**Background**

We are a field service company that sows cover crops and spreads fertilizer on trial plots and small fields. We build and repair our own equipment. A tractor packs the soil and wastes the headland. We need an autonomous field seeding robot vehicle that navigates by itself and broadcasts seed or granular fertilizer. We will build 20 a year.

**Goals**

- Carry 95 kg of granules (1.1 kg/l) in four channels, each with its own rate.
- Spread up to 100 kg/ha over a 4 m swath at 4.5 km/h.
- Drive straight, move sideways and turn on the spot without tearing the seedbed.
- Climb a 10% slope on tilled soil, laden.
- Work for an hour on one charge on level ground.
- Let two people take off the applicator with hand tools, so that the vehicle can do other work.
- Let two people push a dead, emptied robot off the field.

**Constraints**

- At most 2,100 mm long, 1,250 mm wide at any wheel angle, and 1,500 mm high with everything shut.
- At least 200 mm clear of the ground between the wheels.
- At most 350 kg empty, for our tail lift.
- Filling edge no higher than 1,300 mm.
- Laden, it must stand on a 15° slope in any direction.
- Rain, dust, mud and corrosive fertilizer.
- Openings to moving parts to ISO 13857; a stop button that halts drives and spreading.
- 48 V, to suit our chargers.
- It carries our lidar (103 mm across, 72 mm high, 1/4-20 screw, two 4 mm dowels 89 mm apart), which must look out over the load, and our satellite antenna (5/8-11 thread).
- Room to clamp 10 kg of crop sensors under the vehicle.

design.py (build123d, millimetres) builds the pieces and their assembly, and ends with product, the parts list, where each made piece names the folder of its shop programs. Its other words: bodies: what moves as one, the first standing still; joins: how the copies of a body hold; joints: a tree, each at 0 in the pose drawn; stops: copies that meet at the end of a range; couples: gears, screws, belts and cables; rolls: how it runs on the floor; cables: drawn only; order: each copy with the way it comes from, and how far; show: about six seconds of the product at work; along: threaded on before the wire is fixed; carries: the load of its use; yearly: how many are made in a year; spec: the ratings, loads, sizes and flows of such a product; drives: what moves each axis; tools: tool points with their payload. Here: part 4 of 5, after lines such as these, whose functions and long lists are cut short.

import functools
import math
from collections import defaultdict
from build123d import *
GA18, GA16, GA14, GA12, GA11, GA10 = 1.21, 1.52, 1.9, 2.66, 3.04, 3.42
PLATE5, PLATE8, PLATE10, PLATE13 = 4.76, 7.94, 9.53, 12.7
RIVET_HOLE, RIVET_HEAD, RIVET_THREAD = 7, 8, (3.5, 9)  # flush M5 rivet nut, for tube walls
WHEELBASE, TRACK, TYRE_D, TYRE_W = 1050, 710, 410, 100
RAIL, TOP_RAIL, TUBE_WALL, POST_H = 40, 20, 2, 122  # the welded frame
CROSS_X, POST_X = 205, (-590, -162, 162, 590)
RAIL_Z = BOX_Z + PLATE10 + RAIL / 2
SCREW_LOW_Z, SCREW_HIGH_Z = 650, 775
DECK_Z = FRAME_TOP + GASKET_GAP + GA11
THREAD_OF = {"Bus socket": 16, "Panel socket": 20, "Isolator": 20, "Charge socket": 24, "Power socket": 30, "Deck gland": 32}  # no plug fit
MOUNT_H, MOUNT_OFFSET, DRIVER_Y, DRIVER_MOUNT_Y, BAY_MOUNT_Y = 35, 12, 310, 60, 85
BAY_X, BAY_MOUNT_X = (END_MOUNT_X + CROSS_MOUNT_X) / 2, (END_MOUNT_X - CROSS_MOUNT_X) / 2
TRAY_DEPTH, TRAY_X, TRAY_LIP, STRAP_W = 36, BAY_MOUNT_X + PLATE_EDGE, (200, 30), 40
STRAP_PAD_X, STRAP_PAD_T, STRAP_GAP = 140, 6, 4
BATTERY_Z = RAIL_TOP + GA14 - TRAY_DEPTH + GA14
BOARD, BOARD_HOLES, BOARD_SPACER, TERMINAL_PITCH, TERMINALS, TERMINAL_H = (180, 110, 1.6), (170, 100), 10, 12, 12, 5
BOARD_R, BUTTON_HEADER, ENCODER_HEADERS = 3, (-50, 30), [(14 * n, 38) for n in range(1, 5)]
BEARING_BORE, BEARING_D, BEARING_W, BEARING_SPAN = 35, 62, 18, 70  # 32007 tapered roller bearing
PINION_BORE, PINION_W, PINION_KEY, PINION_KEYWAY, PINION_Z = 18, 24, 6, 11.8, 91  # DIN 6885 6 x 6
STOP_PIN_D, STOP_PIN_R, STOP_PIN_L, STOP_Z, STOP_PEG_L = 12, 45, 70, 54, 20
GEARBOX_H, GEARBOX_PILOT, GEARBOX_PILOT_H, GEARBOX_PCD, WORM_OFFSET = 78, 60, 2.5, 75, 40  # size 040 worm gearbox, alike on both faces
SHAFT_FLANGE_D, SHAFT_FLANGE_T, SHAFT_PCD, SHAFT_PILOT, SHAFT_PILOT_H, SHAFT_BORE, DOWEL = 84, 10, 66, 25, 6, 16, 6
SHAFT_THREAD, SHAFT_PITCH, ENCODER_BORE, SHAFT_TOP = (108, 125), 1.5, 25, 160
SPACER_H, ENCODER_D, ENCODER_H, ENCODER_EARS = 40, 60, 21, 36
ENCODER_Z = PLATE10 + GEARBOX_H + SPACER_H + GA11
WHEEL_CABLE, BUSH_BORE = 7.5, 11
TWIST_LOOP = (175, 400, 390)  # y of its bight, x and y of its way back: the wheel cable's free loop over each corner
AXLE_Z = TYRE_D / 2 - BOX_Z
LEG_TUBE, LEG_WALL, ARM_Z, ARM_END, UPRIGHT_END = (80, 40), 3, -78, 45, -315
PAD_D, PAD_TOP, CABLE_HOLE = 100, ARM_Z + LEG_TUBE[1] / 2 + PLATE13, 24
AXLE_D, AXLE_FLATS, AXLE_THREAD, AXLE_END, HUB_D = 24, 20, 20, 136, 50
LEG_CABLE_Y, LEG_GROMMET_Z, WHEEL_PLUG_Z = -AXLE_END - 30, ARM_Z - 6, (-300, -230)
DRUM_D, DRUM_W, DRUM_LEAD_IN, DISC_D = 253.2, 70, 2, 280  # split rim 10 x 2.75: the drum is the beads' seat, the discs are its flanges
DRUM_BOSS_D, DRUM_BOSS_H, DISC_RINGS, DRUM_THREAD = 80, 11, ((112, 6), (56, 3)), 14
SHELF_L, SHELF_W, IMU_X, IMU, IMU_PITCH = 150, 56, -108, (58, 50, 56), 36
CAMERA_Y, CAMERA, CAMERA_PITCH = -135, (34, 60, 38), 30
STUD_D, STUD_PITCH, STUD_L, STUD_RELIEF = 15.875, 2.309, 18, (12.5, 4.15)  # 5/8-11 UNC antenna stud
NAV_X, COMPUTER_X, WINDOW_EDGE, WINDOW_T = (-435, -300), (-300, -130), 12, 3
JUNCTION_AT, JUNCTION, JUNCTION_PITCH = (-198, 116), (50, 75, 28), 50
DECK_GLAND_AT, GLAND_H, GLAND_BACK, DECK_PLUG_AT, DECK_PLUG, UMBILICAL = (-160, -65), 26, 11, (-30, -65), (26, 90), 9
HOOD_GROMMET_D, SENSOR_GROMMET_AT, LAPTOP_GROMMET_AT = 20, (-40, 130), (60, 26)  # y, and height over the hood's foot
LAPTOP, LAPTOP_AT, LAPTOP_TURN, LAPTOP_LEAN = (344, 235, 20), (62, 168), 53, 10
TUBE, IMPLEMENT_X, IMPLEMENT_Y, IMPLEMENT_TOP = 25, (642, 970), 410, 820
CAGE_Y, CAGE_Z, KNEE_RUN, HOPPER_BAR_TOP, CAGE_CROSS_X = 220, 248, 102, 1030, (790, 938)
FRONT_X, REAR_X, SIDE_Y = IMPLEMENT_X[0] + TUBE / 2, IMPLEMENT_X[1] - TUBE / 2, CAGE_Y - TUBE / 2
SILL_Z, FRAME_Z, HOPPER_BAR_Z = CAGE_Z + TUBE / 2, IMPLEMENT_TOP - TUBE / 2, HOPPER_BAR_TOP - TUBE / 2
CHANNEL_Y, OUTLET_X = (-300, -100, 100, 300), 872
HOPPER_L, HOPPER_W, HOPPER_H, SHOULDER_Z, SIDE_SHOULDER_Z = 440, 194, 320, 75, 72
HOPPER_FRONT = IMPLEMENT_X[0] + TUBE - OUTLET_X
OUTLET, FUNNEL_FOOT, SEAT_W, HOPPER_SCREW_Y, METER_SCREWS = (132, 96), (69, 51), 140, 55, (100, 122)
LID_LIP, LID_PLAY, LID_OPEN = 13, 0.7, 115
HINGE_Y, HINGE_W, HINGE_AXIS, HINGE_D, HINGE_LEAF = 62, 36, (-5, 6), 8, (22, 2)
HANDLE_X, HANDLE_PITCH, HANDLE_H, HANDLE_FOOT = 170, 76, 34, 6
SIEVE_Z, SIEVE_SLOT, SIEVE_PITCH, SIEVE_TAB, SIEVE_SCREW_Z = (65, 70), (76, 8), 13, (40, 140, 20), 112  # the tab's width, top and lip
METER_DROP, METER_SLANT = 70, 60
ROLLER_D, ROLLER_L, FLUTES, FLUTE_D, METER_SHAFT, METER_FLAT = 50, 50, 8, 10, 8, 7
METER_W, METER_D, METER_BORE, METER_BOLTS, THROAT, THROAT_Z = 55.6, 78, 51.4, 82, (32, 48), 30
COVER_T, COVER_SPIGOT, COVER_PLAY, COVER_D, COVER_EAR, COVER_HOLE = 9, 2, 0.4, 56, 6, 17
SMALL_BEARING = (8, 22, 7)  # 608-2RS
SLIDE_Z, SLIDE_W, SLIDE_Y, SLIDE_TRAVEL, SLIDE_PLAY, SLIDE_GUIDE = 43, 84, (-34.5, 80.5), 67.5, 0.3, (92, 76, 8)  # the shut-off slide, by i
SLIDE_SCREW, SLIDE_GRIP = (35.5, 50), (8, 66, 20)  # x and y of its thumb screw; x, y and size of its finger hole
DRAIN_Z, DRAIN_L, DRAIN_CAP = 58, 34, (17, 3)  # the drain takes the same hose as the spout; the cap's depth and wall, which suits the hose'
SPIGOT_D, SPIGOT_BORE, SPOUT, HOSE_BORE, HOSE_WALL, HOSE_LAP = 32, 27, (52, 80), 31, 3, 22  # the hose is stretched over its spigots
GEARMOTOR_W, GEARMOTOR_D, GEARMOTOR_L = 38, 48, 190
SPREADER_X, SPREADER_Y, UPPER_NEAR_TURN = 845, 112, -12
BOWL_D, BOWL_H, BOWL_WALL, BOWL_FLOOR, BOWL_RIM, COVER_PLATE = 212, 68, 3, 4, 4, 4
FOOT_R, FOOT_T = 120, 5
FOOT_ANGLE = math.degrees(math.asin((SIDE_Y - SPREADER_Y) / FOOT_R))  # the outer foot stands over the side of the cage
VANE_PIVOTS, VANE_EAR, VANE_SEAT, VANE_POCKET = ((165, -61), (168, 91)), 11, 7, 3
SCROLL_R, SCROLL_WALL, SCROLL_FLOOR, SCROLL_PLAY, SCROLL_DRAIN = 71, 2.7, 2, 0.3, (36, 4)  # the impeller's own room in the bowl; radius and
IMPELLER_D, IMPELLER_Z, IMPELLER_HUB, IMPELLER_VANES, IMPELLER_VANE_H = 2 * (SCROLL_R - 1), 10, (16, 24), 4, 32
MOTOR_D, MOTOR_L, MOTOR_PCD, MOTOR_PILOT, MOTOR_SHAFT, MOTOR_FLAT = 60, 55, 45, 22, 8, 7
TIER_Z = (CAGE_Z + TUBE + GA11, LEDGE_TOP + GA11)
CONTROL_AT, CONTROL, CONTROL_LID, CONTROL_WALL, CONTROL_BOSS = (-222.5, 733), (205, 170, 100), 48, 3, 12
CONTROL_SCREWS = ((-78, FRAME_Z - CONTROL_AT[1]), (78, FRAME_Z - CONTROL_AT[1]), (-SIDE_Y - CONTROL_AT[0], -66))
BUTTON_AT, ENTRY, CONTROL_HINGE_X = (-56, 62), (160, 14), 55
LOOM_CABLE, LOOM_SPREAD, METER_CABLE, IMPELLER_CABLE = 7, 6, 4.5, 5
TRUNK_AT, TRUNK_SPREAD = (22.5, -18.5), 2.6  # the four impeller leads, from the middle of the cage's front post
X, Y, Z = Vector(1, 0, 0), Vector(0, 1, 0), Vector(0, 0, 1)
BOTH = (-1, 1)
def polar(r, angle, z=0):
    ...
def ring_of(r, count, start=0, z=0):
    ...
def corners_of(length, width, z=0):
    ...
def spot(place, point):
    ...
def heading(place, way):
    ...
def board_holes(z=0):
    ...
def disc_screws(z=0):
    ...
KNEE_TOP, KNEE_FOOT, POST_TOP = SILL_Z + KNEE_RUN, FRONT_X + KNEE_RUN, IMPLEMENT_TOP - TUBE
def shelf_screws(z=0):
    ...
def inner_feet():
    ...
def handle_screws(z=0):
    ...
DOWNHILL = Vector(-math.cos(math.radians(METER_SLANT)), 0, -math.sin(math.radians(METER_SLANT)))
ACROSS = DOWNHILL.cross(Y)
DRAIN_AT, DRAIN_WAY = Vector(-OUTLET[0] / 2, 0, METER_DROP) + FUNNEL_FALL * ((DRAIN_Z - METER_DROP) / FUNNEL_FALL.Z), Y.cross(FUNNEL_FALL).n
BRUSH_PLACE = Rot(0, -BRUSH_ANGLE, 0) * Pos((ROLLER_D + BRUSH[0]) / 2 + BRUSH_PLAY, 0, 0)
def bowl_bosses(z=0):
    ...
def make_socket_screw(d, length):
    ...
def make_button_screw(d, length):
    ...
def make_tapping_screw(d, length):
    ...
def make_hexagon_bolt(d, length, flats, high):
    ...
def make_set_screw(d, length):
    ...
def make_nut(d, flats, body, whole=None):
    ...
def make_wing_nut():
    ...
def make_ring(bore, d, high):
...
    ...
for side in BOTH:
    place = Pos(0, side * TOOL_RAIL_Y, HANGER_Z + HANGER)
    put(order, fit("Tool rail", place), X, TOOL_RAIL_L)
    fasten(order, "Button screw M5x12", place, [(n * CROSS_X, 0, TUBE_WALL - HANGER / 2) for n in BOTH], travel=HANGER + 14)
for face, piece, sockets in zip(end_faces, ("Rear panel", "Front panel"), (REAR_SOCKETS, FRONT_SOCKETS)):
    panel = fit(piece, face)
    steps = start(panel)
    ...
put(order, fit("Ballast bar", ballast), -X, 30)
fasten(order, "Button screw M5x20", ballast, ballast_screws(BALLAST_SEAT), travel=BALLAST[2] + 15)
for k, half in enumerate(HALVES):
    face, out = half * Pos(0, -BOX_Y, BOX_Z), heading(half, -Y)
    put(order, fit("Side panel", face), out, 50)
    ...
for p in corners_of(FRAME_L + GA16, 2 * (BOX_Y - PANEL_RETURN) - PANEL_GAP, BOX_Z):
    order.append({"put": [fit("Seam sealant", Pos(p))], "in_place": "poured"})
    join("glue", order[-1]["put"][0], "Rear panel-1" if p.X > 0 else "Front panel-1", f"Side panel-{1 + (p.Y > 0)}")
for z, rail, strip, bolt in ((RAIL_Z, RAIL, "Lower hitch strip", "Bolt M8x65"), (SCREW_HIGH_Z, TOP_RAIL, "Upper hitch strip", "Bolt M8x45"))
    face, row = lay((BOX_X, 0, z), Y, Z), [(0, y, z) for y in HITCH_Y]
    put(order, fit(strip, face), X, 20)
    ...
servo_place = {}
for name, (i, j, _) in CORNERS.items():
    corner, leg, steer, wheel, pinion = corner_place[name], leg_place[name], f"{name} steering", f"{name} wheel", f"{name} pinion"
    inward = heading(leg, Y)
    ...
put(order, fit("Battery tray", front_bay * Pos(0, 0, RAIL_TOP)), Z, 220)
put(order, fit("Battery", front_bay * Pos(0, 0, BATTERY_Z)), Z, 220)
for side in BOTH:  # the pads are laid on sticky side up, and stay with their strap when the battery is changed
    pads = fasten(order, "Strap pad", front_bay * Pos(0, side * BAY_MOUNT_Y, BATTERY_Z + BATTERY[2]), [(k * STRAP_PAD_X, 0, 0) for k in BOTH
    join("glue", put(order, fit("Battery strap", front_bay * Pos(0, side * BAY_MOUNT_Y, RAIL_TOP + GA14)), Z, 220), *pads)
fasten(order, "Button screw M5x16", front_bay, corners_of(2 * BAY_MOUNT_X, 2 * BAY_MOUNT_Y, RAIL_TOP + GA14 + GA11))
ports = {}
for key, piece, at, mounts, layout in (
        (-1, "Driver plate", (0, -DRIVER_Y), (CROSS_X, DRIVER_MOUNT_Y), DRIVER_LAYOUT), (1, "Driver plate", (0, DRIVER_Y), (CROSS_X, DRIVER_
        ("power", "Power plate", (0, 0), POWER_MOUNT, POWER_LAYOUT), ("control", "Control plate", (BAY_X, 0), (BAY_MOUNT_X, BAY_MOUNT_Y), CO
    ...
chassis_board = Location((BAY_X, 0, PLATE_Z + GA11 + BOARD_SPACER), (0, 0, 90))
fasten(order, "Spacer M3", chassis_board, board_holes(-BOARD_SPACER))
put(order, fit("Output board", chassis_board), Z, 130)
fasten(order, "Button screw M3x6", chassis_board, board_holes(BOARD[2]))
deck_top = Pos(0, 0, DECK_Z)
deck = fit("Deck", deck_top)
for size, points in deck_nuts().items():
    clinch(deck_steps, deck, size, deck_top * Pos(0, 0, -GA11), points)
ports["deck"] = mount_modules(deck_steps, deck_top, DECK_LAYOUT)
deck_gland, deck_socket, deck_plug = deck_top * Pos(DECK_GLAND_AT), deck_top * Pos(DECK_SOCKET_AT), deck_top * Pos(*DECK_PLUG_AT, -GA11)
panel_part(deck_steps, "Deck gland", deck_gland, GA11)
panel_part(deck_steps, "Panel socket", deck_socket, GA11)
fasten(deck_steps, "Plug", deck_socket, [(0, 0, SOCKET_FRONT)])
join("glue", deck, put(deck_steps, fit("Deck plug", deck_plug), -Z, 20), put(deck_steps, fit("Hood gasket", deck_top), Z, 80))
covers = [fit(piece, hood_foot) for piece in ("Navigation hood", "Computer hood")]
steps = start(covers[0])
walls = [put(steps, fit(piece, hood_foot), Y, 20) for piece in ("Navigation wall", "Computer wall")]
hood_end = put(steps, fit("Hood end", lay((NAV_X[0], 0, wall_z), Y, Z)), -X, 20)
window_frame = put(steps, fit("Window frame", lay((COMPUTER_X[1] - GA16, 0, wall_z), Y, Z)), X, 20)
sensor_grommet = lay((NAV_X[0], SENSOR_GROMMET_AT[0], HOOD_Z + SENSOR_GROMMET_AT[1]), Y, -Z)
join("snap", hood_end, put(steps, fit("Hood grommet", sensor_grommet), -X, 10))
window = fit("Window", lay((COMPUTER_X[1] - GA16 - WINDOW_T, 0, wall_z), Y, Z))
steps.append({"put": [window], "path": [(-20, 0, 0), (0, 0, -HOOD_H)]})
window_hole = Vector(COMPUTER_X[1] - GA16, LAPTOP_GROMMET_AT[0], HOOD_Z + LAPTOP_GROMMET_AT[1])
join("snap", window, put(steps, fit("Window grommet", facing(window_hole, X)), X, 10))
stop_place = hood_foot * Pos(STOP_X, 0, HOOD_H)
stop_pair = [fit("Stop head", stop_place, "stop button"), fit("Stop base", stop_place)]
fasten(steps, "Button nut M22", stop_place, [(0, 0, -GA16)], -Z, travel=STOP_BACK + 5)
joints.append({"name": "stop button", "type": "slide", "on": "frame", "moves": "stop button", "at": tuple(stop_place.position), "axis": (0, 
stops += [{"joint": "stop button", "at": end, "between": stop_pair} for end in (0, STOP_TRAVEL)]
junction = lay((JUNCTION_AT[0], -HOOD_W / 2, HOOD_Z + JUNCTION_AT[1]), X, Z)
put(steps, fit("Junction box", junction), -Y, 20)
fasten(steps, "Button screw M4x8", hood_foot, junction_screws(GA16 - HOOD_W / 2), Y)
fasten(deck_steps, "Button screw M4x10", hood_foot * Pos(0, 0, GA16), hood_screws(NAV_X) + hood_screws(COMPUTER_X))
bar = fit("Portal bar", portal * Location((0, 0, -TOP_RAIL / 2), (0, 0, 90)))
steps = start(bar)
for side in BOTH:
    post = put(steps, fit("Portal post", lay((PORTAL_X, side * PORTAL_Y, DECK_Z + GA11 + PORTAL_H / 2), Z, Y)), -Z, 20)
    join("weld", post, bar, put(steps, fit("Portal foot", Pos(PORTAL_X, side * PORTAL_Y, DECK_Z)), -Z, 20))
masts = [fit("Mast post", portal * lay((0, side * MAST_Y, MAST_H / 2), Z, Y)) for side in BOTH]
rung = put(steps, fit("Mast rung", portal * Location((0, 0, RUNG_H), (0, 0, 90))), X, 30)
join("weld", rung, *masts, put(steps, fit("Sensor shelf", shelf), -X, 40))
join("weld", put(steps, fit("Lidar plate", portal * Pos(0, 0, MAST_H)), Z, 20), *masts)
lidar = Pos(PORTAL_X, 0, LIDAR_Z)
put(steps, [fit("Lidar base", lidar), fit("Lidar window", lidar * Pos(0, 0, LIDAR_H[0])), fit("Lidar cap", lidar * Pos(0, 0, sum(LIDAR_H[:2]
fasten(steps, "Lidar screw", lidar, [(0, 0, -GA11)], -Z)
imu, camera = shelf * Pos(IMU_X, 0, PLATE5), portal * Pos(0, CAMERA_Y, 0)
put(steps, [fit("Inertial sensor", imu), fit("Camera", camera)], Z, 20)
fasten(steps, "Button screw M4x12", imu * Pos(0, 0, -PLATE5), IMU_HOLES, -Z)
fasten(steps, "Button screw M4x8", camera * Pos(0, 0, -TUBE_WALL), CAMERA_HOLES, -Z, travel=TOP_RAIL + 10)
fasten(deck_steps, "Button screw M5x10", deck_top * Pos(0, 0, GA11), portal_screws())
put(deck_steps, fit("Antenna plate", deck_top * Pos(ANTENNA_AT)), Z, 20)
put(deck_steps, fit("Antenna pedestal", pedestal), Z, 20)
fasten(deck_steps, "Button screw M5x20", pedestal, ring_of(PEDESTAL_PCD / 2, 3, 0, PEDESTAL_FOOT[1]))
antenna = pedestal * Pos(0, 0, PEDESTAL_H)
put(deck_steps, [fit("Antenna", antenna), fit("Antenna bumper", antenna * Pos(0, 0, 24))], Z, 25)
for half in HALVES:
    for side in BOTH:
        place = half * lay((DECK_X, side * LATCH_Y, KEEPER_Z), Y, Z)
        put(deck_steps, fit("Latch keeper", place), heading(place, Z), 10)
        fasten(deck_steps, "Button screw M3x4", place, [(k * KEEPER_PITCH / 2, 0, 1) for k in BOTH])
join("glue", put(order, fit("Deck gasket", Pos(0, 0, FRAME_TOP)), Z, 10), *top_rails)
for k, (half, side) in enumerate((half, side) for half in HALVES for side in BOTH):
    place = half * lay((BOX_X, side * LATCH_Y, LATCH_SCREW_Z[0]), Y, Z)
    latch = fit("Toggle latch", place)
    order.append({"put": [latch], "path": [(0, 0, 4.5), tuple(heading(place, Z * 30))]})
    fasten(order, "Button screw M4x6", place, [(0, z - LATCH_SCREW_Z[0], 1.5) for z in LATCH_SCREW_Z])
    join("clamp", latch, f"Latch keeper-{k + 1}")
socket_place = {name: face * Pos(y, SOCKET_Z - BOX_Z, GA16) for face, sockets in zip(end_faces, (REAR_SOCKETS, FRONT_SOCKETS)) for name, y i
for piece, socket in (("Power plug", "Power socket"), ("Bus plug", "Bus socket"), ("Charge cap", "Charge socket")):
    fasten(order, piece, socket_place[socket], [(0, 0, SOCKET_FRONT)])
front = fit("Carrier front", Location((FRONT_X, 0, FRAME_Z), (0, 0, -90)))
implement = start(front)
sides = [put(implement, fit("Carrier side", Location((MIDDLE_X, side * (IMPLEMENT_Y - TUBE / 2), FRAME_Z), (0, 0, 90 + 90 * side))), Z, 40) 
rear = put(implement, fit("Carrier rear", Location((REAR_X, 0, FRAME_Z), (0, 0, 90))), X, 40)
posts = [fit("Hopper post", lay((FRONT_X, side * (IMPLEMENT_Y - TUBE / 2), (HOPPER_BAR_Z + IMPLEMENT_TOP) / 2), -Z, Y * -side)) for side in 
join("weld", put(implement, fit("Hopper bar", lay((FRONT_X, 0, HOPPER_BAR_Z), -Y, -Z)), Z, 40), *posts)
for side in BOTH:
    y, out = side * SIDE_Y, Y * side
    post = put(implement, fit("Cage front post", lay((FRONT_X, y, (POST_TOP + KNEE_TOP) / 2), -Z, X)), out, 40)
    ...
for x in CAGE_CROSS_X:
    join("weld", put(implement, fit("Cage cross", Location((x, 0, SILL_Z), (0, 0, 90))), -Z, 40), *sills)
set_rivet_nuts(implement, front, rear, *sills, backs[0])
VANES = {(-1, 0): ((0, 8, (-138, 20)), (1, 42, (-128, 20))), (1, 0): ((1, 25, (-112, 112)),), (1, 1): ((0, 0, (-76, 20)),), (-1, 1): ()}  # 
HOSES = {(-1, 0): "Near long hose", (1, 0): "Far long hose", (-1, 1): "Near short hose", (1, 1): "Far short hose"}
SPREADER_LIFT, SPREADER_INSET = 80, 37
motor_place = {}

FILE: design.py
for tier, tier_name in enumerate(("lower", "upper")):
    top = Pos(SPREADER_X, 0, TIER_Z[tier])
    shelf = fit("Spreader shelf", top * Pos(0, 0, -GA11))
    steps = start(shelf)
    clinch(steps, shelf, 5, top * Pos(0, 0, -GA11), inner_feet())
    bring(implement, f"{tier_name} shelf", steps, path=[Z * 4, Y * (-2 * CAGE_Y - 20)])
    fasten(implement, "Button screw M5x12", top, [p for p in shelf_screws() if p.X * p.Y < 0])
    for side, side_name in zip(BOTH, ("near", "far")):
        place, name = spreader_place(side, tier), f"{tier_name} {side_name} impeller"
        steps = start(fit("Spreader bowl", place))
        put(steps, fit("Scroll", place * Pos(0, 0, BOWL_FLOOR)), Z, BOWL_H)
        motor_place[side, tier] = place * Rot(0, 0, -90 * side)  # its plug looks to the middle of the cage
        motor = [fit("Spreader motor", motor_place[side, tier]), fit("Spreader rotor", place, name)]
        put(steps, motor, -Z, 40)
        fasten(steps, "Button screw M4x12", place, ring_of(MOTOR_PCD / 2, 4, 45, BOWL_FLOOR + SCROLL_FLOOR))
        disc, disc_top = fit("Impeller", place * Pos(0, 0, IMPELLER_Z), name), place * Pos(0, 0, IMPELLER_Z + GA16)
        rotor = start(disc)
        hub = put(rotor, fit("Impeller hub", disc_top, name), Z, 10)
        blades = [fit("Impeller vane", disc_top * Rot(0, 0, 360 * k / IMPELLER_VANES) * lay((0, GA16 / 2, 0), X, Z), name) for k in range(IMPELLER_VANES)]
        put(rotor, blades, Z, IMPELLER_HUB[1] + 5)
        join("weld", disc, hub, *blades)  # TIG, on a mandrel
        bring(steps, name, rotor, Z, BOWL_H)
        fasten(steps, "Shaft washer M4", place, [(0, 0, IMPELLER_Z + IMPELLER_HUB[1])], body=name)
        fasten(steps, "Button screw M4x10", place, [(0, 0, IMPELLER_Z + IMPELLER_HUB[1] + 1)], body=name)  # with thread locker; the shaft's flat carries the drag
        lid = put(steps, fit(f"{tier_name.title()} spreader lid", place * Pos(0, 0, BOWL_H)), Z, 20)
        fasten(steps, "Tapping screw 3.5x13", place, bowl_bosses(BOWL_H + COVER_PLATE))
        bring(implement, f"{tier_name} {side_name} spreader", steps, path=[Z * SPREADER_LIFT, Y * (-side * SPREADER_INSET), X * -450])
        foot = polar(side * FOOT_R, FOOT_ANGLE, FOOT_T)
        fasten(implement, "Button screw M5x16" if tier else "Button screw M5x20", top * Pos(0, side * SPREADER_Y, 0), [foot])
        fasten(implement, "Button screw M5x12", top * Pos(0, side * SPREADER_Y, 0), [(-foot.X, -foot.Y, FOOT_T)])
        hinge(name, "frame", place.position, -Z)  # clockwise from above, the way that the outlet leaves the bowl
        drives.append({"joint": name, "by": motor, "rated": 0.28, "peak": 0.8, "speed": 12000, "brake": False})
        for pivot, angle, swing in VANES[side, tier]:
            ear, vane_name = place * Pos(*VANE_PIVOTS[pivot], BOWL_H), f"vane {len(places['Outlet vane']) + 1}"
            fasten(implement, "Bolt M5x16", ear, [(0, 0, VANE_POCKET)], -Z, travel=22)
            vane = put(implement, fit("Outlet vane", ear * Location((0, 0, VANE_SEAT), (0, 0, angle)), vane_name), Z, 20)
            washer = fasten(implement, "Wave washer M5", ear, [(0, 0, VANE_SEAT + GA12)])[0]
            fasten(implement, "Wing nut", ear, [(0, 0, VANE_SEAT + GA12 + 0.5)])
            hinge(vane_name, "frame", ear.position, Z, range=list(swing), holds_by=[washer, vane])
    for side in BOTH:
        (foot, up), (end, down) = hose_ends(side, tier)
        hose = fit(HOSES[side, tier], Pos(foot))
        steps = start(hose)
        for point, way in ((foot, up), (end, down)):
            join("clamp", hose, put(steps, fit("Hose clip", Plane(point + way * 5, x_dir=Y.cross(way), z_dir=way).location), -way, 20))
        bring(implement, HOSES[side, tier].lower(), steps, path=[up * (HOSE_LAP + 2), Z * 500])
        join("press", hose, f"{tier_name.title()} spreader lid-{(side + 3) // 2}")

# Hoppers with their meters
motor_ends = []

for k, y in enumerate(CHANNEL_Y):
    place, side, name, lid_name = Pos(OUTLET_X, y, IMPLEMENT_TOP), math.copysign(1, y), f"meter {k + 1}", f"lid {k + 1}"
    seat = fit("Hopper seat", place)
    hopper = start(seat)
    clinch(hopper, seat, 4, place, corners_of(*METER_SCREWS, GA12), Z)
    front = fit("Hopper front", place * Rot(0, 0, 180))
    steps = start(front)
    clinch(steps, front, 5, place, [(HOPPER_FRONT + GA18, n * HOPPER_SCREW_Y, HOPPER_BAR_Z - IMPLEMENT_TOP) for n in BOTH], X)
    bring(hopper, f"hopper front {k + 1}", steps, Z, 20)
    rear = put(hopper, fit("Hopper rear", place), Z, 20)
    rim = place * Pos(0, 0, HOPPER_H)
    join("weld", front, put(hopper, fit("Hinge doubler", rim * lay((HOPPER_FRONT + GA18, 0, -1), -Z, Y)), X, 20))
    walls = [put(hopper, fit(piece, place), way, 30) for piece, way in (("Hopper near side", Z / 2 - Y), ("Hopper side", Z / 2 + Y))]
    for wall in walls:
        join("weld", wall, front, rear)  # TIG, continuous
    join("weld", seat, front, rear, *walls)
    sieve = fit("Sieve", place)
    steps = start(sieve)
    clinch(steps, sieve, 5, place, [(HOPPER_FRONT + GA18 + GA14, 0, SIEVE_SCREW_Z)], X)
    bring(hopper, f"sieve {k + 1}", steps, path=[Z * 20, X * 8, Z * HOPPER_H])
    fasten(hopper, "Button screw M5x8", place, [(HOPPER_FRONT, 0, SIEVE_SCREW_Z)], -X)
    lid = fit("Hopper lid", rim, lid_name)
    steps = start(lid)
    clinch(steps, lid, 5, rim, handle_screws(), body=lid_name)
    join("weld", lid, put(steps, fit("Hinge doubler", rim * Pos(HOPPER_FRONT + GA18 + GA10 + 1, 0, -GA10), lid_name), -Z, 20))
    bring(hopper, lid_name, steps, Z, 30)
    for n in BOTH:
        pin = rim * Pos(HOPPER_FRONT + HINGE_AXIS[0], n * HINGE_Y, HINGE_AXIS[1])
        pair = [fit("Hinge flap", pin, lid_name), fit("Hinge leaf", pin)]
        put(hopper, pair, Z - X, 20)
        join("weld", lid, pair[0])
        join("weld", front, pair[1])
    put(hopper, fit("Lid handle", rim * Pos(HANDLE_X, 0, GA18), lid_name), Z, 20)
    fasten(hopper, "Socket screw M5x10", rim, handle_screws(GA18 + HANDLE_FOOT), body=lid_name, travel=HANDLE_H + 10)
    hinge(lid_name, "frame", pin.position, -Y, range=[0, LID_OPEN], holds_by="hand")
    stops += [{"joint": lid_name, "at": 0, "between": [lid, rear]}, {"joint": lid_name, "at": LID_OPEN, "between": pair}]

    centre = place * Pos(0, 0, -METER_DROP)
    axis, out = centre * lay((0, 0, 0), ACROSS * side, DOWNHILL), Y * side
    housing = fit("Meter housing", centre)
    meter = start(housing)
    brush, gate = fit("Brush", centre * BRUSH_PLACE), f"slide {k + 1}"
    meter.append({"put": [brush], "path": [tuple(heading(BRUSH_PLACE, X * -BRUSH_PLACE.position.length)), tuple(out * METER_W)]})
    join("glue", housing, brush)
    join("press", housing, *fasten(meter, "Insert M4", centre, [(*SLIDE_SCREW, SLIDE_Z)], -Z), *fasten(meter, "Drain cap", centre, [DRAIN_AT + DRAIN_WAY * (DRAIN_L - DRAIN_CAP[0])], DRAIN_WAY, travel=20))
    clip = Plane(DRAIN_AT + DRAIN_WAY * (DRAIN_L - DRAIN_CAP[0] + 4), x_dir=Y.cross(DRAIN_WAY), z_dir=DRAIN_WAY).location
    join("clamp", f"Drain cap-{k + 1}", put(meter, fit("Hose clip", centre * clip), DRAIN_WAY, 20))  # so that the cap takes a tool to open
    slide = put(meter, fit("Meter slide", centre * Pos(0, 0, SLIDE_Z - GA16), gate), Y, SLIDE_Y[1] - SLIDE_Y[0])
    thumb = fasten(meter, "Thumb screw", centre, [(*SLIDE_SCREW, SLIDE_Z - GA16)], -Z, travel=10)[0]
    joints.append({"name": gate, "type": "slide", "on": "frame", "moves": gate, "at": tuple(centre.position + Z * SLIDE_Z), "axis": (0, 1, 0), "range": [0, SLIDE_TRAVEL], "holds_by": [thumb, slide]})
    stops += [{"joint": gate, "at": end, "between": [slide, thumb]} for end in (0, SLIDE_TRAVEL)]
    steps = start(fit("Meter shaft", axis, name))
    put(steps, fit("Fluted roller", axis, name), -out, 65)
    fasten(steps, "Set screw M5x20", axis, [(METER_FLAT - METER_SHAFT / 2 + 20, 0, 0)], X, name, travel=24)
    bring(meter, f"roller {k + 1}", steps, out, 70)
    for n, face in enumerate((axis * Pos(0, 0, METER_W / 2), axis * Rot(180, 0, 0) * Pos(0, 0, METER_W / 2))):
        cover, seat = fit("Meter cover", face), face * Pos(0, 0, -COVER_SPIGOT)
        steps = start(cover)
        join("press", cover, put(steps, [fit("Meter bearing outer ring", seat), fit("Meter bearing inner ring", seat, name)], heading(face, -Z), 12))
        bring(meter, f"meter cover {2 * k + n + 1}", steps, heading(face, Z), 50)
    face = axis * Pos(0, 0, METER_W / 2 + COVER_T)
    motor = [fit("Meter gearbox", face), fit("Meter output", face, name)]
    put(meter, [*motor, fit("Meter motor", face), fit("Meter motor cage", face), fit("Meter motor cap", face * Pos(0, GEARMOTOR_L - 4, GEARMOTOR_AXIS + 19))], out, 45)
    fasten(meter, "Socket screw M4x80", axis, [(n * METER_BOLTS / 2, 0, -METER_W / 2 - COVER_T) for n in BOTH], -Z)
    bring(hopper, name, meter, -Z, 30)
    fasten(hopper, "Button screw M4x12", place, corners_of(*METER_SCREWS, -5), -Z)
    hinge(name, "frame", centre.position, Y)  # the top of the roller runs toward the brush: 15 cm3 a turn
    drives.append({"joint": name, "by": motor, "rated": 3, "peak": 6, "speed": 480, "brake": False})  # 30 W at 85% and 80 rpm
    motor_ends.append(spot(face, (0, GEARMOTOR_PORT, GEARMOTOR_AXIS)))

    bring(implement, f"hopper {k + 1}", hopper, path=[DOWNHILL * -(HOSE_LAP + 4), Z * 130, X * 20, Z * 390])
    join("press", HOSES[side, int(abs(y) < CHANNEL_Y[3])] + "-1", housing)
    fasten(implement, "Button screw M5x12", place, [(FRONT_X - OUTLET_X, n * HOPPER_SCREW_Y, GA12) for n in BOTH])
    fasten(implement, "Button screw M5x8", HERE, [(IMPLEMENT_X[0] + TUBE - TUBE_WALL, y + n * HOPPER_SCREW_Y, HOPPER_BAR_Z) for n in BOTH], -X, travel=TUBE + 10)

# The implement's control box
control = lay((IMPLEMENT_X[1], *CONTROL_AT), Y, Z)
case = fit("Control box", control)
steps = start(case)
join("snap", case, put(steps, fit("Cable entry", control * lay((0, -CONTROL[1] / 2, ENTRY_Z), X, Z)), -Z, 15))
bring(implement, "control box", steps, X, 200)
fasten(implement, "Sealing washer M5", control * Pos(0, 0, CONTROL_WALL), CONTROL_SCREWS)
fasten(implement, "Button screw M5x16", control * Pos(0, 0, CONTROL_WALL + 1), CONTROL_SCREWS)
implement_board = control * Pos(0, 0, CONTROL_BOSS)
put(implement, fit("Output board", implement_board), X, 120)
fasten(implement, "Tapping screw 2.9x9.5", implement_board, board_holes(BOARD[2]))
button = control * facing((-CONTROL[0] / 2, *BUTTON_AT), -X)
put(implement, [fit("Button body", button), fit("Button cap", button * Pos(0, 0, 4))], -Y, BUTTON_BACK + 5)
implement.append({"put": [fit("Button nut M22", button * facing((0, 0, -CONTROL_WALL), -Z))], "path": [(0, BUTTON_BACK + 5, 0), (80, 0, 0)]})
join("snap", case, put(implement, fit("Control lid", control * Pos(0, 0, CONTROL[2])), X, 60))
bring(order, "implement", implement, X, 120)
for side in BOTH:
    row = [(FRONT_X, 0, z) for z in (RAIL_Z, SCREW_HIGH_Z)]
    fasten(order, "Bolt M8x55", Pos(0, side * (CAGE_Y + PLATE8), 0), row, Y * side)
    fasten(order, "Lock nut M8", Pos(0, side * (CAGE_Y - TUBE - PLATE8), 0), row, Y * -side, travel=16)

# The implement's loom runs under the control box and along the frame
LOOM_X, LOOM_Z = 934, 755
TIED = [Vector(LOOM_X, -292, z) for z in (635, 670, 705)]
LOOM = [Vector(p) for p in ((1062, -282, 598), (1040, -292, 552), (952, -292, 552), at_height(TIED[0], 610), *TIED, at_height(TIED[0], LOOM_Z), (LOOM_X, -238, LOOM_Z), (730, -238, LOOM_Z))]
ties = [lay((LOOM[1] + LOOM[2]) / 2, Y, Z)] + [lay(p, Y, -X) for p in TIED]
order.append({"put": [fit("Cable tie", place) for place in ties], "in_place": "tied"})
join("glue", "Hopper seat-1", put(order, fit("Loom hanger", lay(LOOM[-1] + X * 50, Y, Z)), -Z, 20))

# The impellers' leads follow it as a second bundle, and go down the cage's front post
POST_FOOT = Vector(FRONT_X, -SIDE_Y, 420)
TRUNK_FOOT, TRUNK_Y, TRUNK_Z = POST_FOOT + Vector(TRUNK_AT), -268, 728
TRUNK_TIED = [Vector(p) for p in ((980, TRUNK_Y, 572), (LOOM_X, TRUNK_Y, 652), (805, TRUNK_FOOT.Y, TRUNK_Z))]
TRUNK = [Vector(p) for p in ((1025, TRUNK_Y, 572), TRUNK_TIED[0], (LOOM_X, TRUNK_Y, 572), TRUNK_TIED[1], (LOOM_X, TRUNK_Y, TRUNK_Z), (LOOM_X, TRUNK_FOOT.Y, TRUNK_Z), TRUNK_TIED[2],
                             at_height(TRUNK_FOOT, TRUNK_Z), TRUNK_FOOT)]
ties = [lay(TRUNK_TIED[0], Y, Z), Pos(TRUNK_TIED[1]), lay(TRUNK_TIED[2], Y, Z)]
order.append({"put": [fit("Trunk tie", place) for place in ties], "in_place": "tied"})
order.append({"put": [fit("Post tie", Pos(at_height(POST_FOOT, z))) for z in (470, 500, 660)], "in_place": "tied"})
for tie in order[-1]["put"]:
    join("tie", tie, "Cage front post-1")

# What lies on the deck
laptop, mat = deck_top * Location(LAPTOP_AT, LAPTOP_TURN), deck_top * Location((62, -228), 40)
join("rests", put(order, [fit("Laptop", laptop), fit("Laptop display", laptop * LAPTOP_SCREEN.location * Pos(0, 120, 0))], Z, 30), deck)
join("rests", put(order, fit("Mat", mat), Z, 30), deck)
for piece, at in (("Mouse", (-52, 14, 3)), ("Bus adapter", (62, 26, 3))):
    join("rests", put(order, fit(piece, mat * Pos(at)), Z, 30), "Mat-1")


# Supply rails
#   48 V live: battery (50 Ah, 100 A), 80 A fuse, isolator; 16 mm2. Feeds the contactor, and the 12 V converter by a 10 A fuse.
#   48 V charge: capped socket on the front panel, 20 A fuse beside the battery, the battery's charge port; two cores of 2.5 mm2.
#   48 V switched: contactor (100 A) and fused distribution block. Feeds two wheel drivers (2 x 20 A peak, 40 A fuse each), two steering
#     drivers (2 x 20 A phase current, 20 A fuse each) and the 24 V converter (40 A fuse), each by a two-core cable of 6 mm2.
#     Before the contactor closes, the precharge relay puts the resistor across it for two seconds; at any other time that path is open.
#   24 V, 60 A: converter, 80 A rear socket, red and black leads of 10 mm2, the implement's output board. The motors take 20 A at their
#     ratings (4 x 3.3 + 4 x 1.7) and 52 A at their peaks (4 x 9.6 + 4 x 3.3).
#   12 V, 15 A: converter, vehicle controller, safety relay, and by the deck's cable the computer and the deck socket.
# Stop circuit
#   The button's two break contacts have a loop each, four cores to the safety relay, which also finds a short between them and takes
#   the controller's watchdog and radio stop. It opens both safe-torque-off inputs of all four drivers, and the 12 V (7 A) of the chassis'
#   output board: contactor and precharge relay drop, the implement stops and the brakes close. It resets only on the radio's reset key,
#   and only if the contactor's mirror contact says that it has opened.
# Loads and inputs
#   Hub motors: phases, Hall sensors, thermistor and brake share one torsion-rated cable from the wheel driver, down the hollow steering shaft,
#     to a plug behind the shroud. It is held at the shaft's foot and at the end of its loop: 0.8 m take the 95 degrees of twist.
#   Brakes, contactor coil, precharge relay and the 24 V converter's enable: outputs of the chassis' output board, whose button and encoder headers are spare.
#     It releases the brakes in pairs, and then holds them open at half their current.
#   Steering servos (hybrid cable with their own encoder) and absolute encoders: the steering driver of their side.
#   Meter gearmotors (with encoder) and impeller motors: the eight outputs of the implement's board, each with its fuse (5 and 10 A) and
#     a shunt with its amplifier, by which the board limits the current, and cuts and reports a jammed motor. The green button is its input.
#   Lidar and antenna: through the junction box to the computer and the satellite receiver. Camera and inertial sensor: the computer.
#   CAN, with 12 V for logic: vehicle controller to the drivers, both boards and the computer. Each board has a TVS array at both of its CAN terminals.
#   The deck hangs on one cable with a loop of 1.3 m and a plug: it is set down beside the box and stays in service, or is unplugged.
# The cables are drawn one by one in straight runs; on the robot they are bundled and tied to the frames
BLACK, RED, SIGNAL = "black rubber", "red plastic", "grey plastic"
LANE = (768, 776, 784, 792)  # heights at which cables cross the box
power, controller, converter = ports["power"], ports["control"]["Vehicle controller"], ports["control"]["Converter 24 V"]
bus, contactor, twelve, computer = power["Distribution block"], power["Contactor"], power["Converter 12 V"], ports["deck"]["Computer"]
safety, precharge, deck_terminal = power["Safety relay"], power["Precharge relay"], power["Deck terminal"]
battery = [p + Vector(-BAY_X, 0, BATTERY_Z) for p in BATTERY_PORTS]


def from_socket(d, finish, socket, shift, port, z):
    """A lead from the back of a panel socket: along the box, rising to height z, and down to a port."""
    back = [spot(socket_place[socket], (shift, 0, -SOCKET_BACK - depth)) for depth in (0, 20)]
    corner = [Vector(port.X, back[0].Y, z)] if abs(port.Y - back[0].Y) > 7 * d else []
    lead(d, finish, [*back, *corner, at_height(port, z), port])


def terminal(board, k, reach):
    return [spot(board, (terminal_x(k), -BOARD[1] / 2 + 2 - depth, BOARD[2] + TERMINAL_H)) for depth in (0, reach)]


for d, finish, post, port in zip((8, 8, 8), (RED, BLACK, BLACK), battery, (power["Fuse holder"][0], bus[0], power["Charge fuse"][0])):
    lead(d, finish, [post, post + X * 24, at_height(port, post.Z + 4), port])
from_socket(8, RED, "Isolator", -4.5, power["Fuse holder"][1], LANE[0])
from_socket(8, RED, "Isolator", 4.5, bus[1], LANE[1])
from_socket(8, BLACK, "Charge socket", 0, power["Charge fuse"][1], LANE[1])
harness(8, RED, bus[2], contactor[0], LANE[0])
harness(8, RED, contactor[4], bus[3], LANE[1])
harness(3, RED, contactor[1], precharge[0], LANE[0] - 20)
harness(3, RED, precharge[1], power["Precharge resistor"][1], LANE[0] - 20)
harness(3, RED, power["Precharge resistor"][0], contactor[4], LANE[0] - 14)
harness(6, BLACK, bus[4], twelve[0], LANE[0])
harness(8, BLACK, bus[9], converter[0], LANE[1])
for finish, shift, port in ((RED, -5, converter[3]), (BLACK, 5, converter[2])):
    from_socket(LOOM_CABLE, finish, "Power socket", shift, port, LANE[0])
from_socket(5, SIGNAL, "Bus socket", 0, controller[4], LANE[1])
harness(5, BLACK, twelve[1], controller[0], LANE[0])
harness(5, RED, twelve[2], safety[0], LANE[0] - 14)
harness(4, SIGNAL, controller[1], safety[6], LANE[0] - 14)
harness(3, SIGNAL, contactor[3], safety[1], LANE[0] - 8)
harness(4, RED, safety[5], terminal(chassis_board, 0, 18), LANE[0] - 20)
harness(4, BLACK, twelve[3], terminal(chassis_board, 1, 18), LANE[0] - 14)
harness(4, SIGNAL, controller[3], terminal(chassis_board, 2, 18), LANE[0] - 8)
harness(4, BLACK, terminal(chassis_board, 7, 18), contactor[2], LANE[2])
harness(3, SIGNAL, terminal(chassis_board, 8, 18), converter[1], LANE[0] - 14)
harness(3, SIGNAL, terminal(chassis_board, 9, 18), precharge[2], LANE[0] - 8)
for n, side in enumerate(BOTH):
    traction, steering = ports[side]["Wheel driver"], ports[side]["Steering driver"]
    harness(9, BLACK, traction[1], bus[5 + n], LANE[1 + n])
    harness(9, BLACK, steering[2], bus[7 + n], LANE[2])
    harness(4, SIGNAL, traction[2], controller[2 + 4 * n], LANE[0])
    harness(4, SIGNAL, traction[3], steering[3], LANE[0] - 20)
    harness(4, BLACK, traction[4], terminal(chassis_board, 3 + 7 * n, 18), LANE[1])
    harness(4, "yellow plastic", safety[3 + n], traction[5], LANE[0] - 8)  # safe torque off
    harness(4, "yellow plastic", traction[6], steering[4], LANE[0] - 14)
for name, (i, j, _) in CORNERS.items():
    corner, leg, traction, steering = corner_place[name], leg_place[name], ports[j]["Wheel driver"], ports[j]["Steering driver"]
    tail, inside = [(-AXLE_END, AXLE_Z), (LEG_CABLE_Y, AXLE_Z), (LEG_CABLE_Y, WHEEL_PLUG_Z[0])], [(LEG_CABLE_Y, WHEEL_PLUG_Z[1]), (LEG_CABLE_Y, ARM_Z), (0, ARM_Z)]
    lead(WHEEL_CABLE, BLACK, [spot(leg, (0, y, z)) for y, z in tail], [f"{name} steering"] * len(tail))
    (bight, back_x, back_y), port = TWIST_LOOP, traction[-(i > 0)]
    loop = [Vector(i * x, j * y, LANE[3]) for x, y in ((WHEELBASE / 2, TRACK / 2), (WHEELBASE / 2, bight), (back_x, bight), (back_x, back_y), (i * port.X, back_y))]
    lead(WHEEL_CABLE, BLACK, [*[spot(leg, (0, y, z)) for y, z in inside], *loop, at_height(port, LANE[3]), port], [f"{name} steering"] * len(inside))
    harness(8, "orange plastic", spot(servo_place[name], SERVO_PORT), steering[-(i > 0)], LANE[0])
    harness(4, SIGNAL, spot(corner * Pos(0, 0, ENCODER_Z), ENCODER_PORT), steering[5 if i > 0 else 1], LANE[1])

# Up through the deck, and on it
for source, end in zip((twelve[4], controller[5], safety[2]), deck_terminal):
    harness(5, BLACK, source, end, LANE[0] - 14)
plug_in, plug_out = (spot(deck_plug, (side * DECK_PLUG[1] / 2, 0, -DECK_PLUG_DROP)) for side in (1, -1))
SERVICE_LOOP = ((-170, 778), (-170, 778), (170, 778), (170, 786), (-65, plug_in.Z))  # y and z of its corners
loop = [Vector(x, y, z) for x, (y, z) in zip((deck_terminal[3].X, -100, -100, 85, 85), SERVICE_LOOP)]
lead(UMBILICAL, BLACK, [deck_terminal[3], at_height(deck_terminal[3], loop[0].Z), *loop, plug_in])
for way, end, over in zip(GLAND_WAYS, (spot(stop_place, (0, 0, -STOP_BACK)), computer[6], computer[5]), (110, 104, 96)):
    hole, core = spot(deck_gland, way), plug_out + Y * way.Y
    lead(GLAND_CABLE, BLACK, [core, core - X * 20, at_height(hole, LANE[0] + 2), at_height(hole, DECK_Z + over), at_height(end, DECK_Z + over), end])
socket_foot, core = spot(deck_socket, (0, 0, -SOCKET_BACK)), plug_out - Z * 7
lead(4, BLACK, [core, core - X * 20, Vector(-CROSS_X, socket_foot.Y, LANE[0] - 12), at_height(socket_foot, LANE[0] - 12), socket_foot])
box_side, box_top = spot(junction, (-JUNCTION[0] / 2, 0, JUNCTION[2] / 2)), spot(junction, (0, JUNCTION[1] / 2, JUNCTION[2] / 2))
elbow, antenna_plug, lidar_plug = spot(deck_socket, (ELBOW_L, 0, SOCKET_FRONT + ELBOW_Z)), spot(antenna, ANTENNA_PORT), spot(lidar, LIDAR_PORT)
lead(4, BLACK, [elbow, elbow + X * 22, box_side + Vector(-36, 0, 8), box_side + Z * 8])
lead(5, BLACK, [antenna_plug, antenna_plug - Z * 34, Vector(-270, -255, DECK_Z + 10), Vector(-232, -205, DECK_Z + 20), box_side + Vector(-30, -10, -4), box_side - Z * 4])
lead(6, BLACK, [lidar_plug, lidar_plug + LIDAR_WAY * 46, lidar_plug + LIDAR_WAY * 46 - Z * 126, box_top + Vector(0, -3, 36), box_top - Y * 3])
receiver = ports["deck"]["Satellite receiver"]
for shift, end, z in ((3, computer[0], 118), (-3, receiver[0], 118)):
    back = spot(junction, (shift, 0, 0))
    lead(4, BLACK, [back, Vector(back.X, -84, back.Z), Vector(end.X, end.Y, DECK_Z + z), end])
lead(4, SIGNAL, [receiver[1], at_height(receiver[1], DECK_Z + 100), at_height(computer[1], DECK_Z + 100), computer[1]])
for port, end, pierced in zip((spot(imu, (0, -IMU[1] / 2, 14)), spot(camera, (0, CAMERA[1] / 2, 14))), (computer[2], computer[4]), SENSOR_WAYS):
    hole = spot(sensor_grommet, pierced)
    way = Y * (14 if port.Y < -IMU[1] else -14)
    turn_down = Vector(NAV_X[0] - 16, (port + way).Y, port.Z)
    lead(3, BLACK, [port, port + way, turn_down, hole + Vector(-16, 0, 64), hole - X * 16, hole + X * 30, at_height(end, hole.Z), end])
laptop_side = spot(laptop, (-LAPTOP[0] / 2, -30, 10))
lead(4, BLACK, [computer[3], computer[3] + Z * 30, at_height(window_hole - X * 16, DECK_Z + 100), window_hole - X * 16, window_hole + X * 25, laptop_side + heading(laptop, X * -30), laptop_side])
adapter_end, laptop_side = spot(mat, (62, 44, 15)), spot(laptop, (-LAPTOP[0] / 2, -150, 10))
lead(3, BLACK, [adapter_end, adapter_end + heading(mat, Y * 22), laptop_side + heading(laptop, X * -16), laptop_side])

# The implement
for k, (finish, socket, shift) in enumerate(((RED, "Power socket", -5), (BLACK, "Power socket", 5), (BLACK, "Bus socket", 0))):
    end, pin = terminal(implement_board, k, 1)[0], spot(socket_place[socket], (shift, 0, SOCKET_FRONT + PLUG_L))
    loom = [p + Vector(-1, 1, 1) * (LOOM_SPREAD * (k - 1)) for p in LOOM]
    lead(LOOM_CABLE, finish, [end, at_height(end, 622), *loom, Vector(loom[-1].X, pin.Y - 40, pin.Z), pin + X * 26, pin])
for k, motor_end in enumerate(motor_ends):
    end, z, lane_x = terminal(implement_board, 3 + k, 1)[0], 535 + 6 * (k > 1) + 6 * (k > 2), 934 - 7 * k
    bend = motor_end + DOWNHILL * ((535 - motor_end.Z) / DOWNHILL.Z)
    cross_y = (end.Y, motor_end.Y, -70, -50)[k]
    path = [end, at_height(end, z), Vector(end.X, cross_y, z), Vector(lane_x, cross_y, z), Vector(lane_x, motor_end.Y, z), bend, motor_end]
    lead(METER_CABLE, BLACK, [p for n, p in enumerate(path) if n == 0 or (p - path[n - 1]).length > 1])
    branch, header = terminal(implement_board, 3 + k, 14), spot(implement_board, (*ENCODER_HEADERS[k], BOARD[2] + 3))  # the encoder's cores
    lead(2, SIGNAL, [*branch, branch[1] + X * 24, header + X * 26, header])
for k, ((side, tier), lie) in enumerate(zip(((-1, 0), (-1, 1), (1, 1), (1, 0)), ((-1, -1, 1), (1, -1, -1), (1, 1, 1), (-1, 1, -1)))):
    end, place, trunk = terminal(implement_board, 7 + k, 1)[0], motor_place[side, tier], [p + Vector(lie) * TRUNK_SPREAD for p in TRUNK]
    port, cross_x = spot(place, MOTOR_PORT), (745, 790)[tier] - 3 * side
    clear, foot = port + heading(place, X * 40), at_height(trunk[-1], port.Z - 12 if tier else KNEE_TOP + 12)
    way_down = [Vector(cross_x, foot.Y, port.Z)] if tier else [Vector(foot.X + 8, -180, KNEE_TOP), Vector(cross_x, -180, port.Z)]
    lead(IMPELLER_CABLE, RED if k % 2 else BLACK, [end, at_height(end, 620), Vector(1045, end.Y - 40, 596), *trunk[:-1], foot, *way_down, Vector(cross_x, clear.Y, port.Z), clear, port])
switch = spot(button, (0, 0, -BUTTON_BACK))
header = spot(implement_board, (*BUTTON_HEADER, BOARD[2] + 3))
lead(3, SIGNAL, [switch, switch + Y * 30, header + X * 30, header])

# The pieces
STEEL, SHEET, STAINLESS, ALUMINIUM, PROFILE = "mild steel S235", "steel DC01", "stainless steel 304", "aluminium 5052-H32", "aluminium 6063-T6"
WHITE, GREEN = "white paint", "#4fc43c plastic"
MADE = {
    (STEEL, WHITE): ["Side rail", "End rail", "Cross rail", "Top side rail", "Top end rail", "Frame post", "Hitch post", "Deck post", "End rail sleeve", "Top rail sleeve", "Corner plate", "Hanger foot", "Hanger post", "Hanger bar",
                     "Leg upright", "Leg arm", "Leg pad", "Liner rib", "Hitch bracket", "Lower hitch strip", "Upper hitch strip", "Carrier side", "Carrier front", "Carrier rear", "Hopper post", "Hopper bar",
                     "Cage front post", "Cage knee", "Cage sill", "Cage rear post", "Cage cross", "Cage ledge", "Cage sleeve", "Spreader shelf"],
    ("structural steel S355", WHITE): ["Axle plate"],
    (STEEL, "black paint"): ["Tool rail", "Ballast bar"],
    (STEEL, "zinc steel"): ["Grab rail", "Grab strap"],
    (SHEET, WHITE): ["Floor", "Side panel", "Front panel", "Rear panel", "Leg shroud", "Leg skirt", "Leg liner", "Leg head"],
    (SHEET, "zinc steel"): ["Battery tray", "Battery strap"],
    (ALUMINIUM, WHITE): ["Deck", "Portal foot", "Sensor shelf", "Lidar plate", "Antenna plate", "Navigation hood", "Navigation wall", "Computer hood", "Computer wall", "Hood end", "Window frame"],
    (ALUMINIUM, "aluminium"): ["Driver plate", "Power plate", "Control plate", "Encoder plate"],
    (ALUMINIUM, "#8e1a28 paint"): ["Wheel disc"],
    (PROFILE, WHITE): ["Portal post", "Portal bar", "Mast post", "Mast rung"],
    ("aluminium 6061-T6", "black paint"): ["Antenna pedestal"],
    ("aluminium 6061-T6", "aluminium"): ["Meter cover"],
    ("steel C45", "zinc steel"): ["Bearing housing", "Steering shaft"],
    ("steel C45", "blackened steel"): ["Steering gear", "Steering pinion"],
    (STAINLESS, WHITE): ["Hopper side", "Hopper near side", "Hopper front", "Hopper rear", "Hopper seat", "Hopper lid", "Hinge doubler"],
    (STAINLESS, "stainless steel"): ["Outlet vane", "Meter shaft", "Meter slide", "Sieve", "Impeller", "Impeller vane", "Impeller hub"],
    ("PA12", "grey plastic"): ["Meter housing"],
    ("PETG", GREEN): ["Spreader bowl", "Scroll", "Lower spreader lid", "Upper spreader lid"],
    ("acetal (POM)", "#e0a020 plastic"): ["Fluted roller"],
    ("acrylic", "clear"): ["Window"],
    ("FR4", "green plastic"): ["Output board"]}
pieces, shapes = {}, {}
for (material, finish), names in MADE.items():
    for name in names:
        folder = name.lower().replace(" ", "_")
        pieces[name], shapes[name] = {"folder": folder, "material": material, "finish": finish}, globals()[f"make_{folder}"]


def standard(name, listed, maker, *sizes):
    pieces[name], shapes[name] = {"bought": listed}, functools.partial(maker, *sizes)


def bought(name, sold_as, material, finish, grams, maker, *sizes, **more):
    pieces[name], shapes[name] = {"bought": sold_as, "material": material, "finish": finish, "grams": grams, **more}, functools.partial(maker, *sizes)


def threads(d, pitch, points, way, depth, male=False):
    return [{"male": male, "d": d, "pitch": pitch, "from": tuple(Vector(p)), "to": tuple(Vector(p) + way * depth)} for p in points]


ORIGIN = [(0, 0, 0)]

for kind, listed, maker in (("Button screw M", "ISO7380 M", make_button_screw), ("Socket screw M", "ISO4762 M", make_socket_screw), ("Set screw M", "ISO4026 M", make_set_screw), ("Tapping screw ", "TAPPING ", make_tapping_screw)):
    for name in [name for name in places if name.startswith(kind)]:
        standard(name, name.replace(kind, listed), maker, *map(float, name[len(kind):].split("x")))
        if name.startswith(("Button", "Socket screw M4", "Socket screw M5", "Set")):
            pieces[name].update(material="stainless steel", finish="stainless steel")
for length in (45, 55, 65):
    standard(f"Bolt M8x{length}", f"ISO4017 M8x{length}", make_hexagon_bolt, 8, length, 13, 5.3)
standard("Bolt M5x16", "ISO4017 M5x16", make_hexagon_bolt, 5, 16, 8, 3.5)
standard("Lock nut M8", "ISO7040 M8", make_nut, 8, 13, 6.8, 9.2)
standard("Thin nut M20", "ISO4035 M20x1.5", make_nut, 20, 30, 10)
standard("Axle nut", "ISO4032 M20x1.5", make_nut, AXLE_THREAD, 30, 18)
standard("Wave washer M5", "DIN137 M5", make_ring, 5.3, 10, 0.5)
standard("Sealing washer M5", "NYLON M5", make_ring, 5.3, 10, 1)
standard("Wing nut", "DIN315 M5", make_wing_nut)
standard("Washer M20", "ISO7089 M20", make_ring, 21, 37, 3)
for name in [name for name in places if "linch nut" in name]:
    size = int(name[-1])
    standard(name, f"CLINCH M{size}", make_clinch_nut, size, *{3: (6.3, 1.5), 4: (7.9, 2), 5: (8.7, 2)}[size])
standard("Insert M4", "INSERT M4x8", make_insert)
standard("Flange dowel", "ISO2338 6x20", make_dowel, DOWEL, 20)
standard("Meter bearing inner ring", "BEARING 608", make_ring, SMALL_BEARING[0], 12.5, SMALL_BEARING[2])
standard("Meter bearing outer ring", "BEARING 608", make_ring, 12.6, *SMALL_BEARING[1:])
for name in ("Hard clinch nut M4", "Hard clinch nut M5", "Bolt M5x16", "Wave washer M5", "Wing nut", "Meter bearing inner ring", "Meter bearing outer ring"):  # fertilizer reaches these
    pieces[name].update(material="stainless steel", finish="stainless steel")
bought("Stop pin", "hardened dowel pin ISO 8734 12 x 70", "bearing steel 100Cr6", "steel", 62, make_dowel, STOP_PIN_D, STOP_PIN_L)
bought("Stop peg", "hardened dowel pin ISO 8734 12 x 20", "bearing steel 100Cr6", "steel", 18, make_dowel, STOP_PIN_D, STOP_PEG_L)
bought("Rivet nut M5", "rivet nut M5, small countersunk head", "steel", "zinc steel", 2, make_rivet_nut, set=True, threads=threads(5, 0.8, [(0, 0, -RIVET_THREAD[0])], -Z, RIVET_THREAD[1] - RIVET_THREAD[0]))
bought("Shaft washer M6", "washer 6.4 x 26 x 2", "steel", "zinc steel", 8, make_ring, 6.4, 26, 2)
bought("Shaft washer M4", "washer DIN 9021 4.3 x 12 x 1", "stainless steel", "stainless steel", 1, make_ring, 4.3, 12, 1)
bought("Lidar screw", "socket screw 1/4-20 x 3/8", "stainless steel", "stainless steel", 5, make_socket_screw, 6.35, 9.5, threads=threads(6.35, 1.27, ORIGIN, -Z, 9.5, True))
bought("Thumb screw", "knurled thumb screw DIN 464 M4 x 8", "stainless steel", "stainless steel", 8, make_thumb_screw, threads=threads(4, 0.7, ORIGIN, -Z, 8, True))
for d, flats in ((16, 22), (24, 30), (30, 36), (32, 40)):
    bought(f"Panel nut M{d}", f"panel nut M{d} x 1.5", "PA6", "black plastic", d // 6, make_nut, d, flats, 6, threads=threads(d, 1.5, ORIGIN, Z, 6))
bought("Button nut M22", "panel nut M22 x 1", "PA6", "black plastic", 2, make_nut, 22, 27, 4, threads=threads(22, 1, ORIGIN, Z, 4))
for name, sold_as, material, grams, d, pitch, across, high, stud in (
        ("Spacer M6", "hexagon spacer M6 x 40", "steel", 26, 6, 1, 10, SPACER_H, 10), ("Spacer M3", "hexagon spacer M3 x 10", "steel", 2, 3, 0.5, 5.5, BOARD_SPACER, 6),
        ("Rubber mount", "rubber bobbin mount 20 x 35 with M5 steel stud and bush", "rubber", 22, 5, 0.8, 20, MOUNT_H, 10)):
    bought(name, sold_as, material, BLACK if material == "rubber" else "zinc steel", grams, make_pillar, d, across, high, stud, material == "rubber",
           threads=threads(d, pitch, ORIGIN, -Z, stud, True) + threads(d, pitch, [(0, 0, high)], -Z, min(2.2 * d, high - 2)))
bought("Bearing cone", "tapered roller bearing 32007, 35 x 62 x 18", "steel", "steel", 145, make_bearing_cone)
bought("Bearing cup", "tapered roller bearing 32007, 35 x 62 x 18", "steel", "steel", 80, make_bearing_cup)
bought("Lip seal", "radial shaft seal 45 x 62 x 8 NBR", "rubber NBR", BLACK, 20, make_lip_seal)
bought("Ring nut", "self-locking ring nut GUK M35 x 1.5 (lock nut with nylon insert)", "steel", "zinc steel", 65, make_ring_nut, threads=threads(BEARING_BORE, SHAFT_PITCH, ORIGIN, Z, 11))
bought("Gear key", "parallel key DIN 6885 A 10 x 8 x 25", "steel", "steel", 14, make_gear_key)
SERVO_UNIT = "servo gearmotor 48 V 400 W with encoder and size 040 worm gearbox 25:1"
bought("Steering gearbox", SERVO_UNIT, "aluminium", "#2f5fa8 paint", 1600, make_steering_gearbox,
       threads=threads(6, 1, ring_of(GEARBOX_PCD / 2, 4, 45), Z, 12) + threads(6, 1, ring_of(GEARBOX_PCD / 2, 4, 45, GEARBOX_H), -Z, 12))
bought("Steering servo", SERVO_UNIT, "aluminium", "black paint", 1300, make_steering_servo)
bought("Gearbox output", SERVO_UNIT, "steel", "steel", 900, make_gearbox_output, threads=threads(6, 1, [(0, 0, PINION_Z - PLATE10 + PINION_W - 0.5)], -Z, 17))
ENCODER_UNIT = "hollow-shaft absolute encoder 25 mm, 14 bit, 12 V"
bought("Encoder body", ENCODER_UNIT, "aluminium", "black paint", 130, make_encoder_body)
bought("Encoder hub", ENCODER_UNIT, "stainless steel", "stainless steel", 50, make_encoder_hub, threads=threads(3, 0.5, [ENCODER_SCREW], polar(-1, 60), 4))
HUB_UNIT = "hub motor 48 V 500 W with two planetary stages 15:1, for a 10 x 2.75 split rim, IP67, Hall sensors, thermistor, spring-applied brake 12 V 120 N m, freewheel knob"
bought("Hub motor axle", HUB_UNIT, "steel", "black paint", 4900, make_hub_motor_axle, threads=threads(AXLE_THREAD, 1.5, [(0, 0, AXLE_END)], -Z, AXLE_END - AXLE_SHOULDER - PLATE13, True))
bought("Hub motor drum", HUB_UNIT, "aluminium", "black paint", 3300, make_hub_motor_drum, threads=threads(6, 1, disc_screws(DRUM_W / 2), -Z, DRUM_THREAD) + threads(6, 1, disc_screws(-DRUM_W / 2), Z, DRUM_THREAD))
bought("Tyre", "chevron lug tyre 100/80-10 with a foam insert in place of the tube", "rubber NR", "#3a332e rubber", 3300, make_tyre)
bought("Battery", "LiFePO4 battery 48 V 50 Ah with BMS protection and thermistor", "steel", "dark grey paint", 30000, make_battery)
for name, sold_as, finish, grams in (
        ("Wheel driver", "dual brushless motor driver 48 V 2 x 30 A, CAN, safe torque off", "aluminium", 900), ("Steering driver", "dual servo driver 48 V 2 x 20 A, CAN, safe torque off", "black paint", 850),
        ("Fuse holder", "fuse holder with 80 A 80 V fuse", "black plastic", 110), ("Charge fuse", "fuse holder with 20 A 80 V fuse", "black plastic", 40),
        ("Contactor", "DC contactor 100 A with mirror contact, coil 12 V", "black plastic", 400), ("Precharge relay", "DC relay 60 V 5 A, coil 12 V", "black plastic", 50),
        ("Safety relay", "two-channel safety relay 12 V, four contacts of 8 A, with feedback input", "yellow plastic", 260), ("Deck terminal", "terminal box, three cables to one", "grey plastic", 60),
        ("Distribution block", "fused distribution block 80 V, three bars, 125 A", "grey plastic", 350), ("Precharge resistor", "precharge resistor 100 ohm 25 W", "brass", 30),
        ("Converter 24 V", "DC-DC converter 48 V to 24 V 60 A, fused, with enable input", "aluminium", 1500), ("Converter 12 V", "DC-DC converter 48 V to 12 V 15 A, fused", "aluminium", 300),
        ("Vehicle controller", "vehicle controller 12 V with CAN, watchdog and radio stop", "black paint", 450), ("Computer", "fanless computer 12 V 30 W", "dark grey paint", 1300),
        ("Satellite receiver", "RTK satellite receiver 12 V", "dark grey paint", 300)):
    bought(name, sold_as, "aluminium", finish, grams, make_module, name)
for socket, mate, rating, grams, maker, *more in (("Power socket", "Power plug", "two poles, 80 A", 70, make_plug), ("Bus socket", "Bus plug", "four poles, 5 A", 15, make_plug),
                                                 ("Panel socket", "Plug", "two poles, 10 A", 25, make_plug, True), ("Charge socket", "Charge cap", "two poles, 30 A, shrouded", 35, make_socket_cap)):
    d = THREAD_OF[socket]
    bought(socket, f"keyed panel socket M{d}, IP67, {rating}", "PA6", "black plastic", grams, make_socket, d, threads=threads(d, 1.5, ORIGIN, -Z, SOCKET_BACK, True) + threads(d - 4, 1, [(0, 0, SOCKET_FRONT)], -Z, 11))
    bought(mate, f"keyed cable plug for the M{d} socket, IP67, {rating}" if maker is make_plug else f"sealing cap for the M{d} socket", "PA6", "black plastic", grams if maker is make_plug else 10, maker, d, *more,
           threads=threads(d - 4, 1, ORIGIN, -Z, 10, True))
bought("Deck gland", "cable gland M32 with a split insert for three cables, IP68", "PA6", "black plastic", 30, make_deck_gland, threads=threads(THREAD_OF["Deck gland"], 1.5, ORIGIN, -Z, GLAND_BACK, True))
bought("Deck plug", "keyed in-line connector, 12 poles, 10 A, in a self-adhesive clip", "PA6", "black plastic", 70, make_deck_plug)
bought("Isolator", "battery isolator switch 48 V 100 A", "PA6", "red plastic", 90, make_isolator, threads=threads(20, 1.5, ORIGIN, -Z, SOCKET_BACK, True))
bought("Toggle latch", "adjustable toggle latch clip 75 mm with safety catch", "stainless steel", "stainless steel", 55, make_toggle_latch)
bought("Latch keeper", "long keeper for toggle latch", "stainless steel", "stainless steel", 7, make_latch_keeper)
bought("Deck gasket", "self-adhesive hollow EPDM sponge seal 14 x 8", "foam", BLACK, 140, make_deck_gasket)
bought("Hood gasket", "self-adhesive EPDM sponge tape 3 thick, 10 and 20 wide", "foam", BLACK, 8, make_hood_gasket)
bought("Seam sealant", "polyurethane seam sealant", "TPU", "white plastic", 1, make_seam_sealant)
bought("Strap pad", "self-adhesive sponge pad 40 x 40 x 6", "foam", BLACK, 2, make_slab, STRAP_W, STRAP_W, STRAP_PAD_T, 2)
bought("Post cap", "rubber end plug for 20 x 20 x 2 tube", "rubber EPDM", BLACK, 5, make_post_cap)
bought("Wheel plug", "keyed in-line hub motor connector, IP67, 30 A, in a self-adhesive clip", "PA6", "black plastic", 35, make_wheel_plug)
bought("Cable tie", "cable tie 4 mm", "PA6", "white plastic", 1, make_cable_tie)
bought("Trunk tie", "cable tie 7.6 x 150", "PA6", "white plastic", 1, make_trunk_tie)
bought("Post tie", "cable tie 7.6 x 200", "PA6", "white plastic", 1, make_trunk_tie, True)
bought("Loom hanger", "stand-off cable tie with self-adhesive base", "PA6", "black plastic", 3, make_cable_tie, IMPLEMENT_TOP - LOOM[-1].Z)
for name, d, wall, ways, hole in (("Hood grommet", HOOD_GROMMET_D, GA16, SENSOR_WAYS, 3), ("Window grommet", HOOD_GROMMET_D, WINDOW_T, ORIGIN, 4),
                                  ("Leg grommet", CABLE_HOLE, LEG_WALL, ORIGIN, CABLE_HOLE - 6)):
    bought(name, f"slit grommet {d} mm for a wall of {wall:.1f}", "rubber EPDM", BLACK, 3, make_grommet, d, wall, ways, hole)
bought("Shaft bung", "slit plug-in cable grommet 16 mm", "rubber EPDM", BLACK, 2, make_shaft_plug, 0.5, WHEEL_CABLE)
bought("Shaft bush", "slit plug-in cable bush 16 x 11", "PA6", "black plastic", 1, make_shaft_plug, 0.1, BUSH_BORE)
LIDAR_UNIT = "16-line lidar 12 V 8 W"
bought("Lidar base", LIDAR_UNIT, "aluminium", WHITE, 330, make_lidar_base, threads=threads(6.35, 1.27, ORIGIN, Z, 10))
bought("Lidar window", LIDAR_UNIT, "PC", "#174a80 plastic", 400, make_lidar_window)
bought("Lidar cap", LIDAR_UNIT, "aluminium", WHITE, 100, make_lidar_cap)
bought("Antenna", "survey GNSS antenna, 5/8-11, TNC", "ASA", "white plastic", 380, make_antenna, threads=threads(STUD_D, STUD_PITCH, ORIGIN, Z, STUD_L + 3))
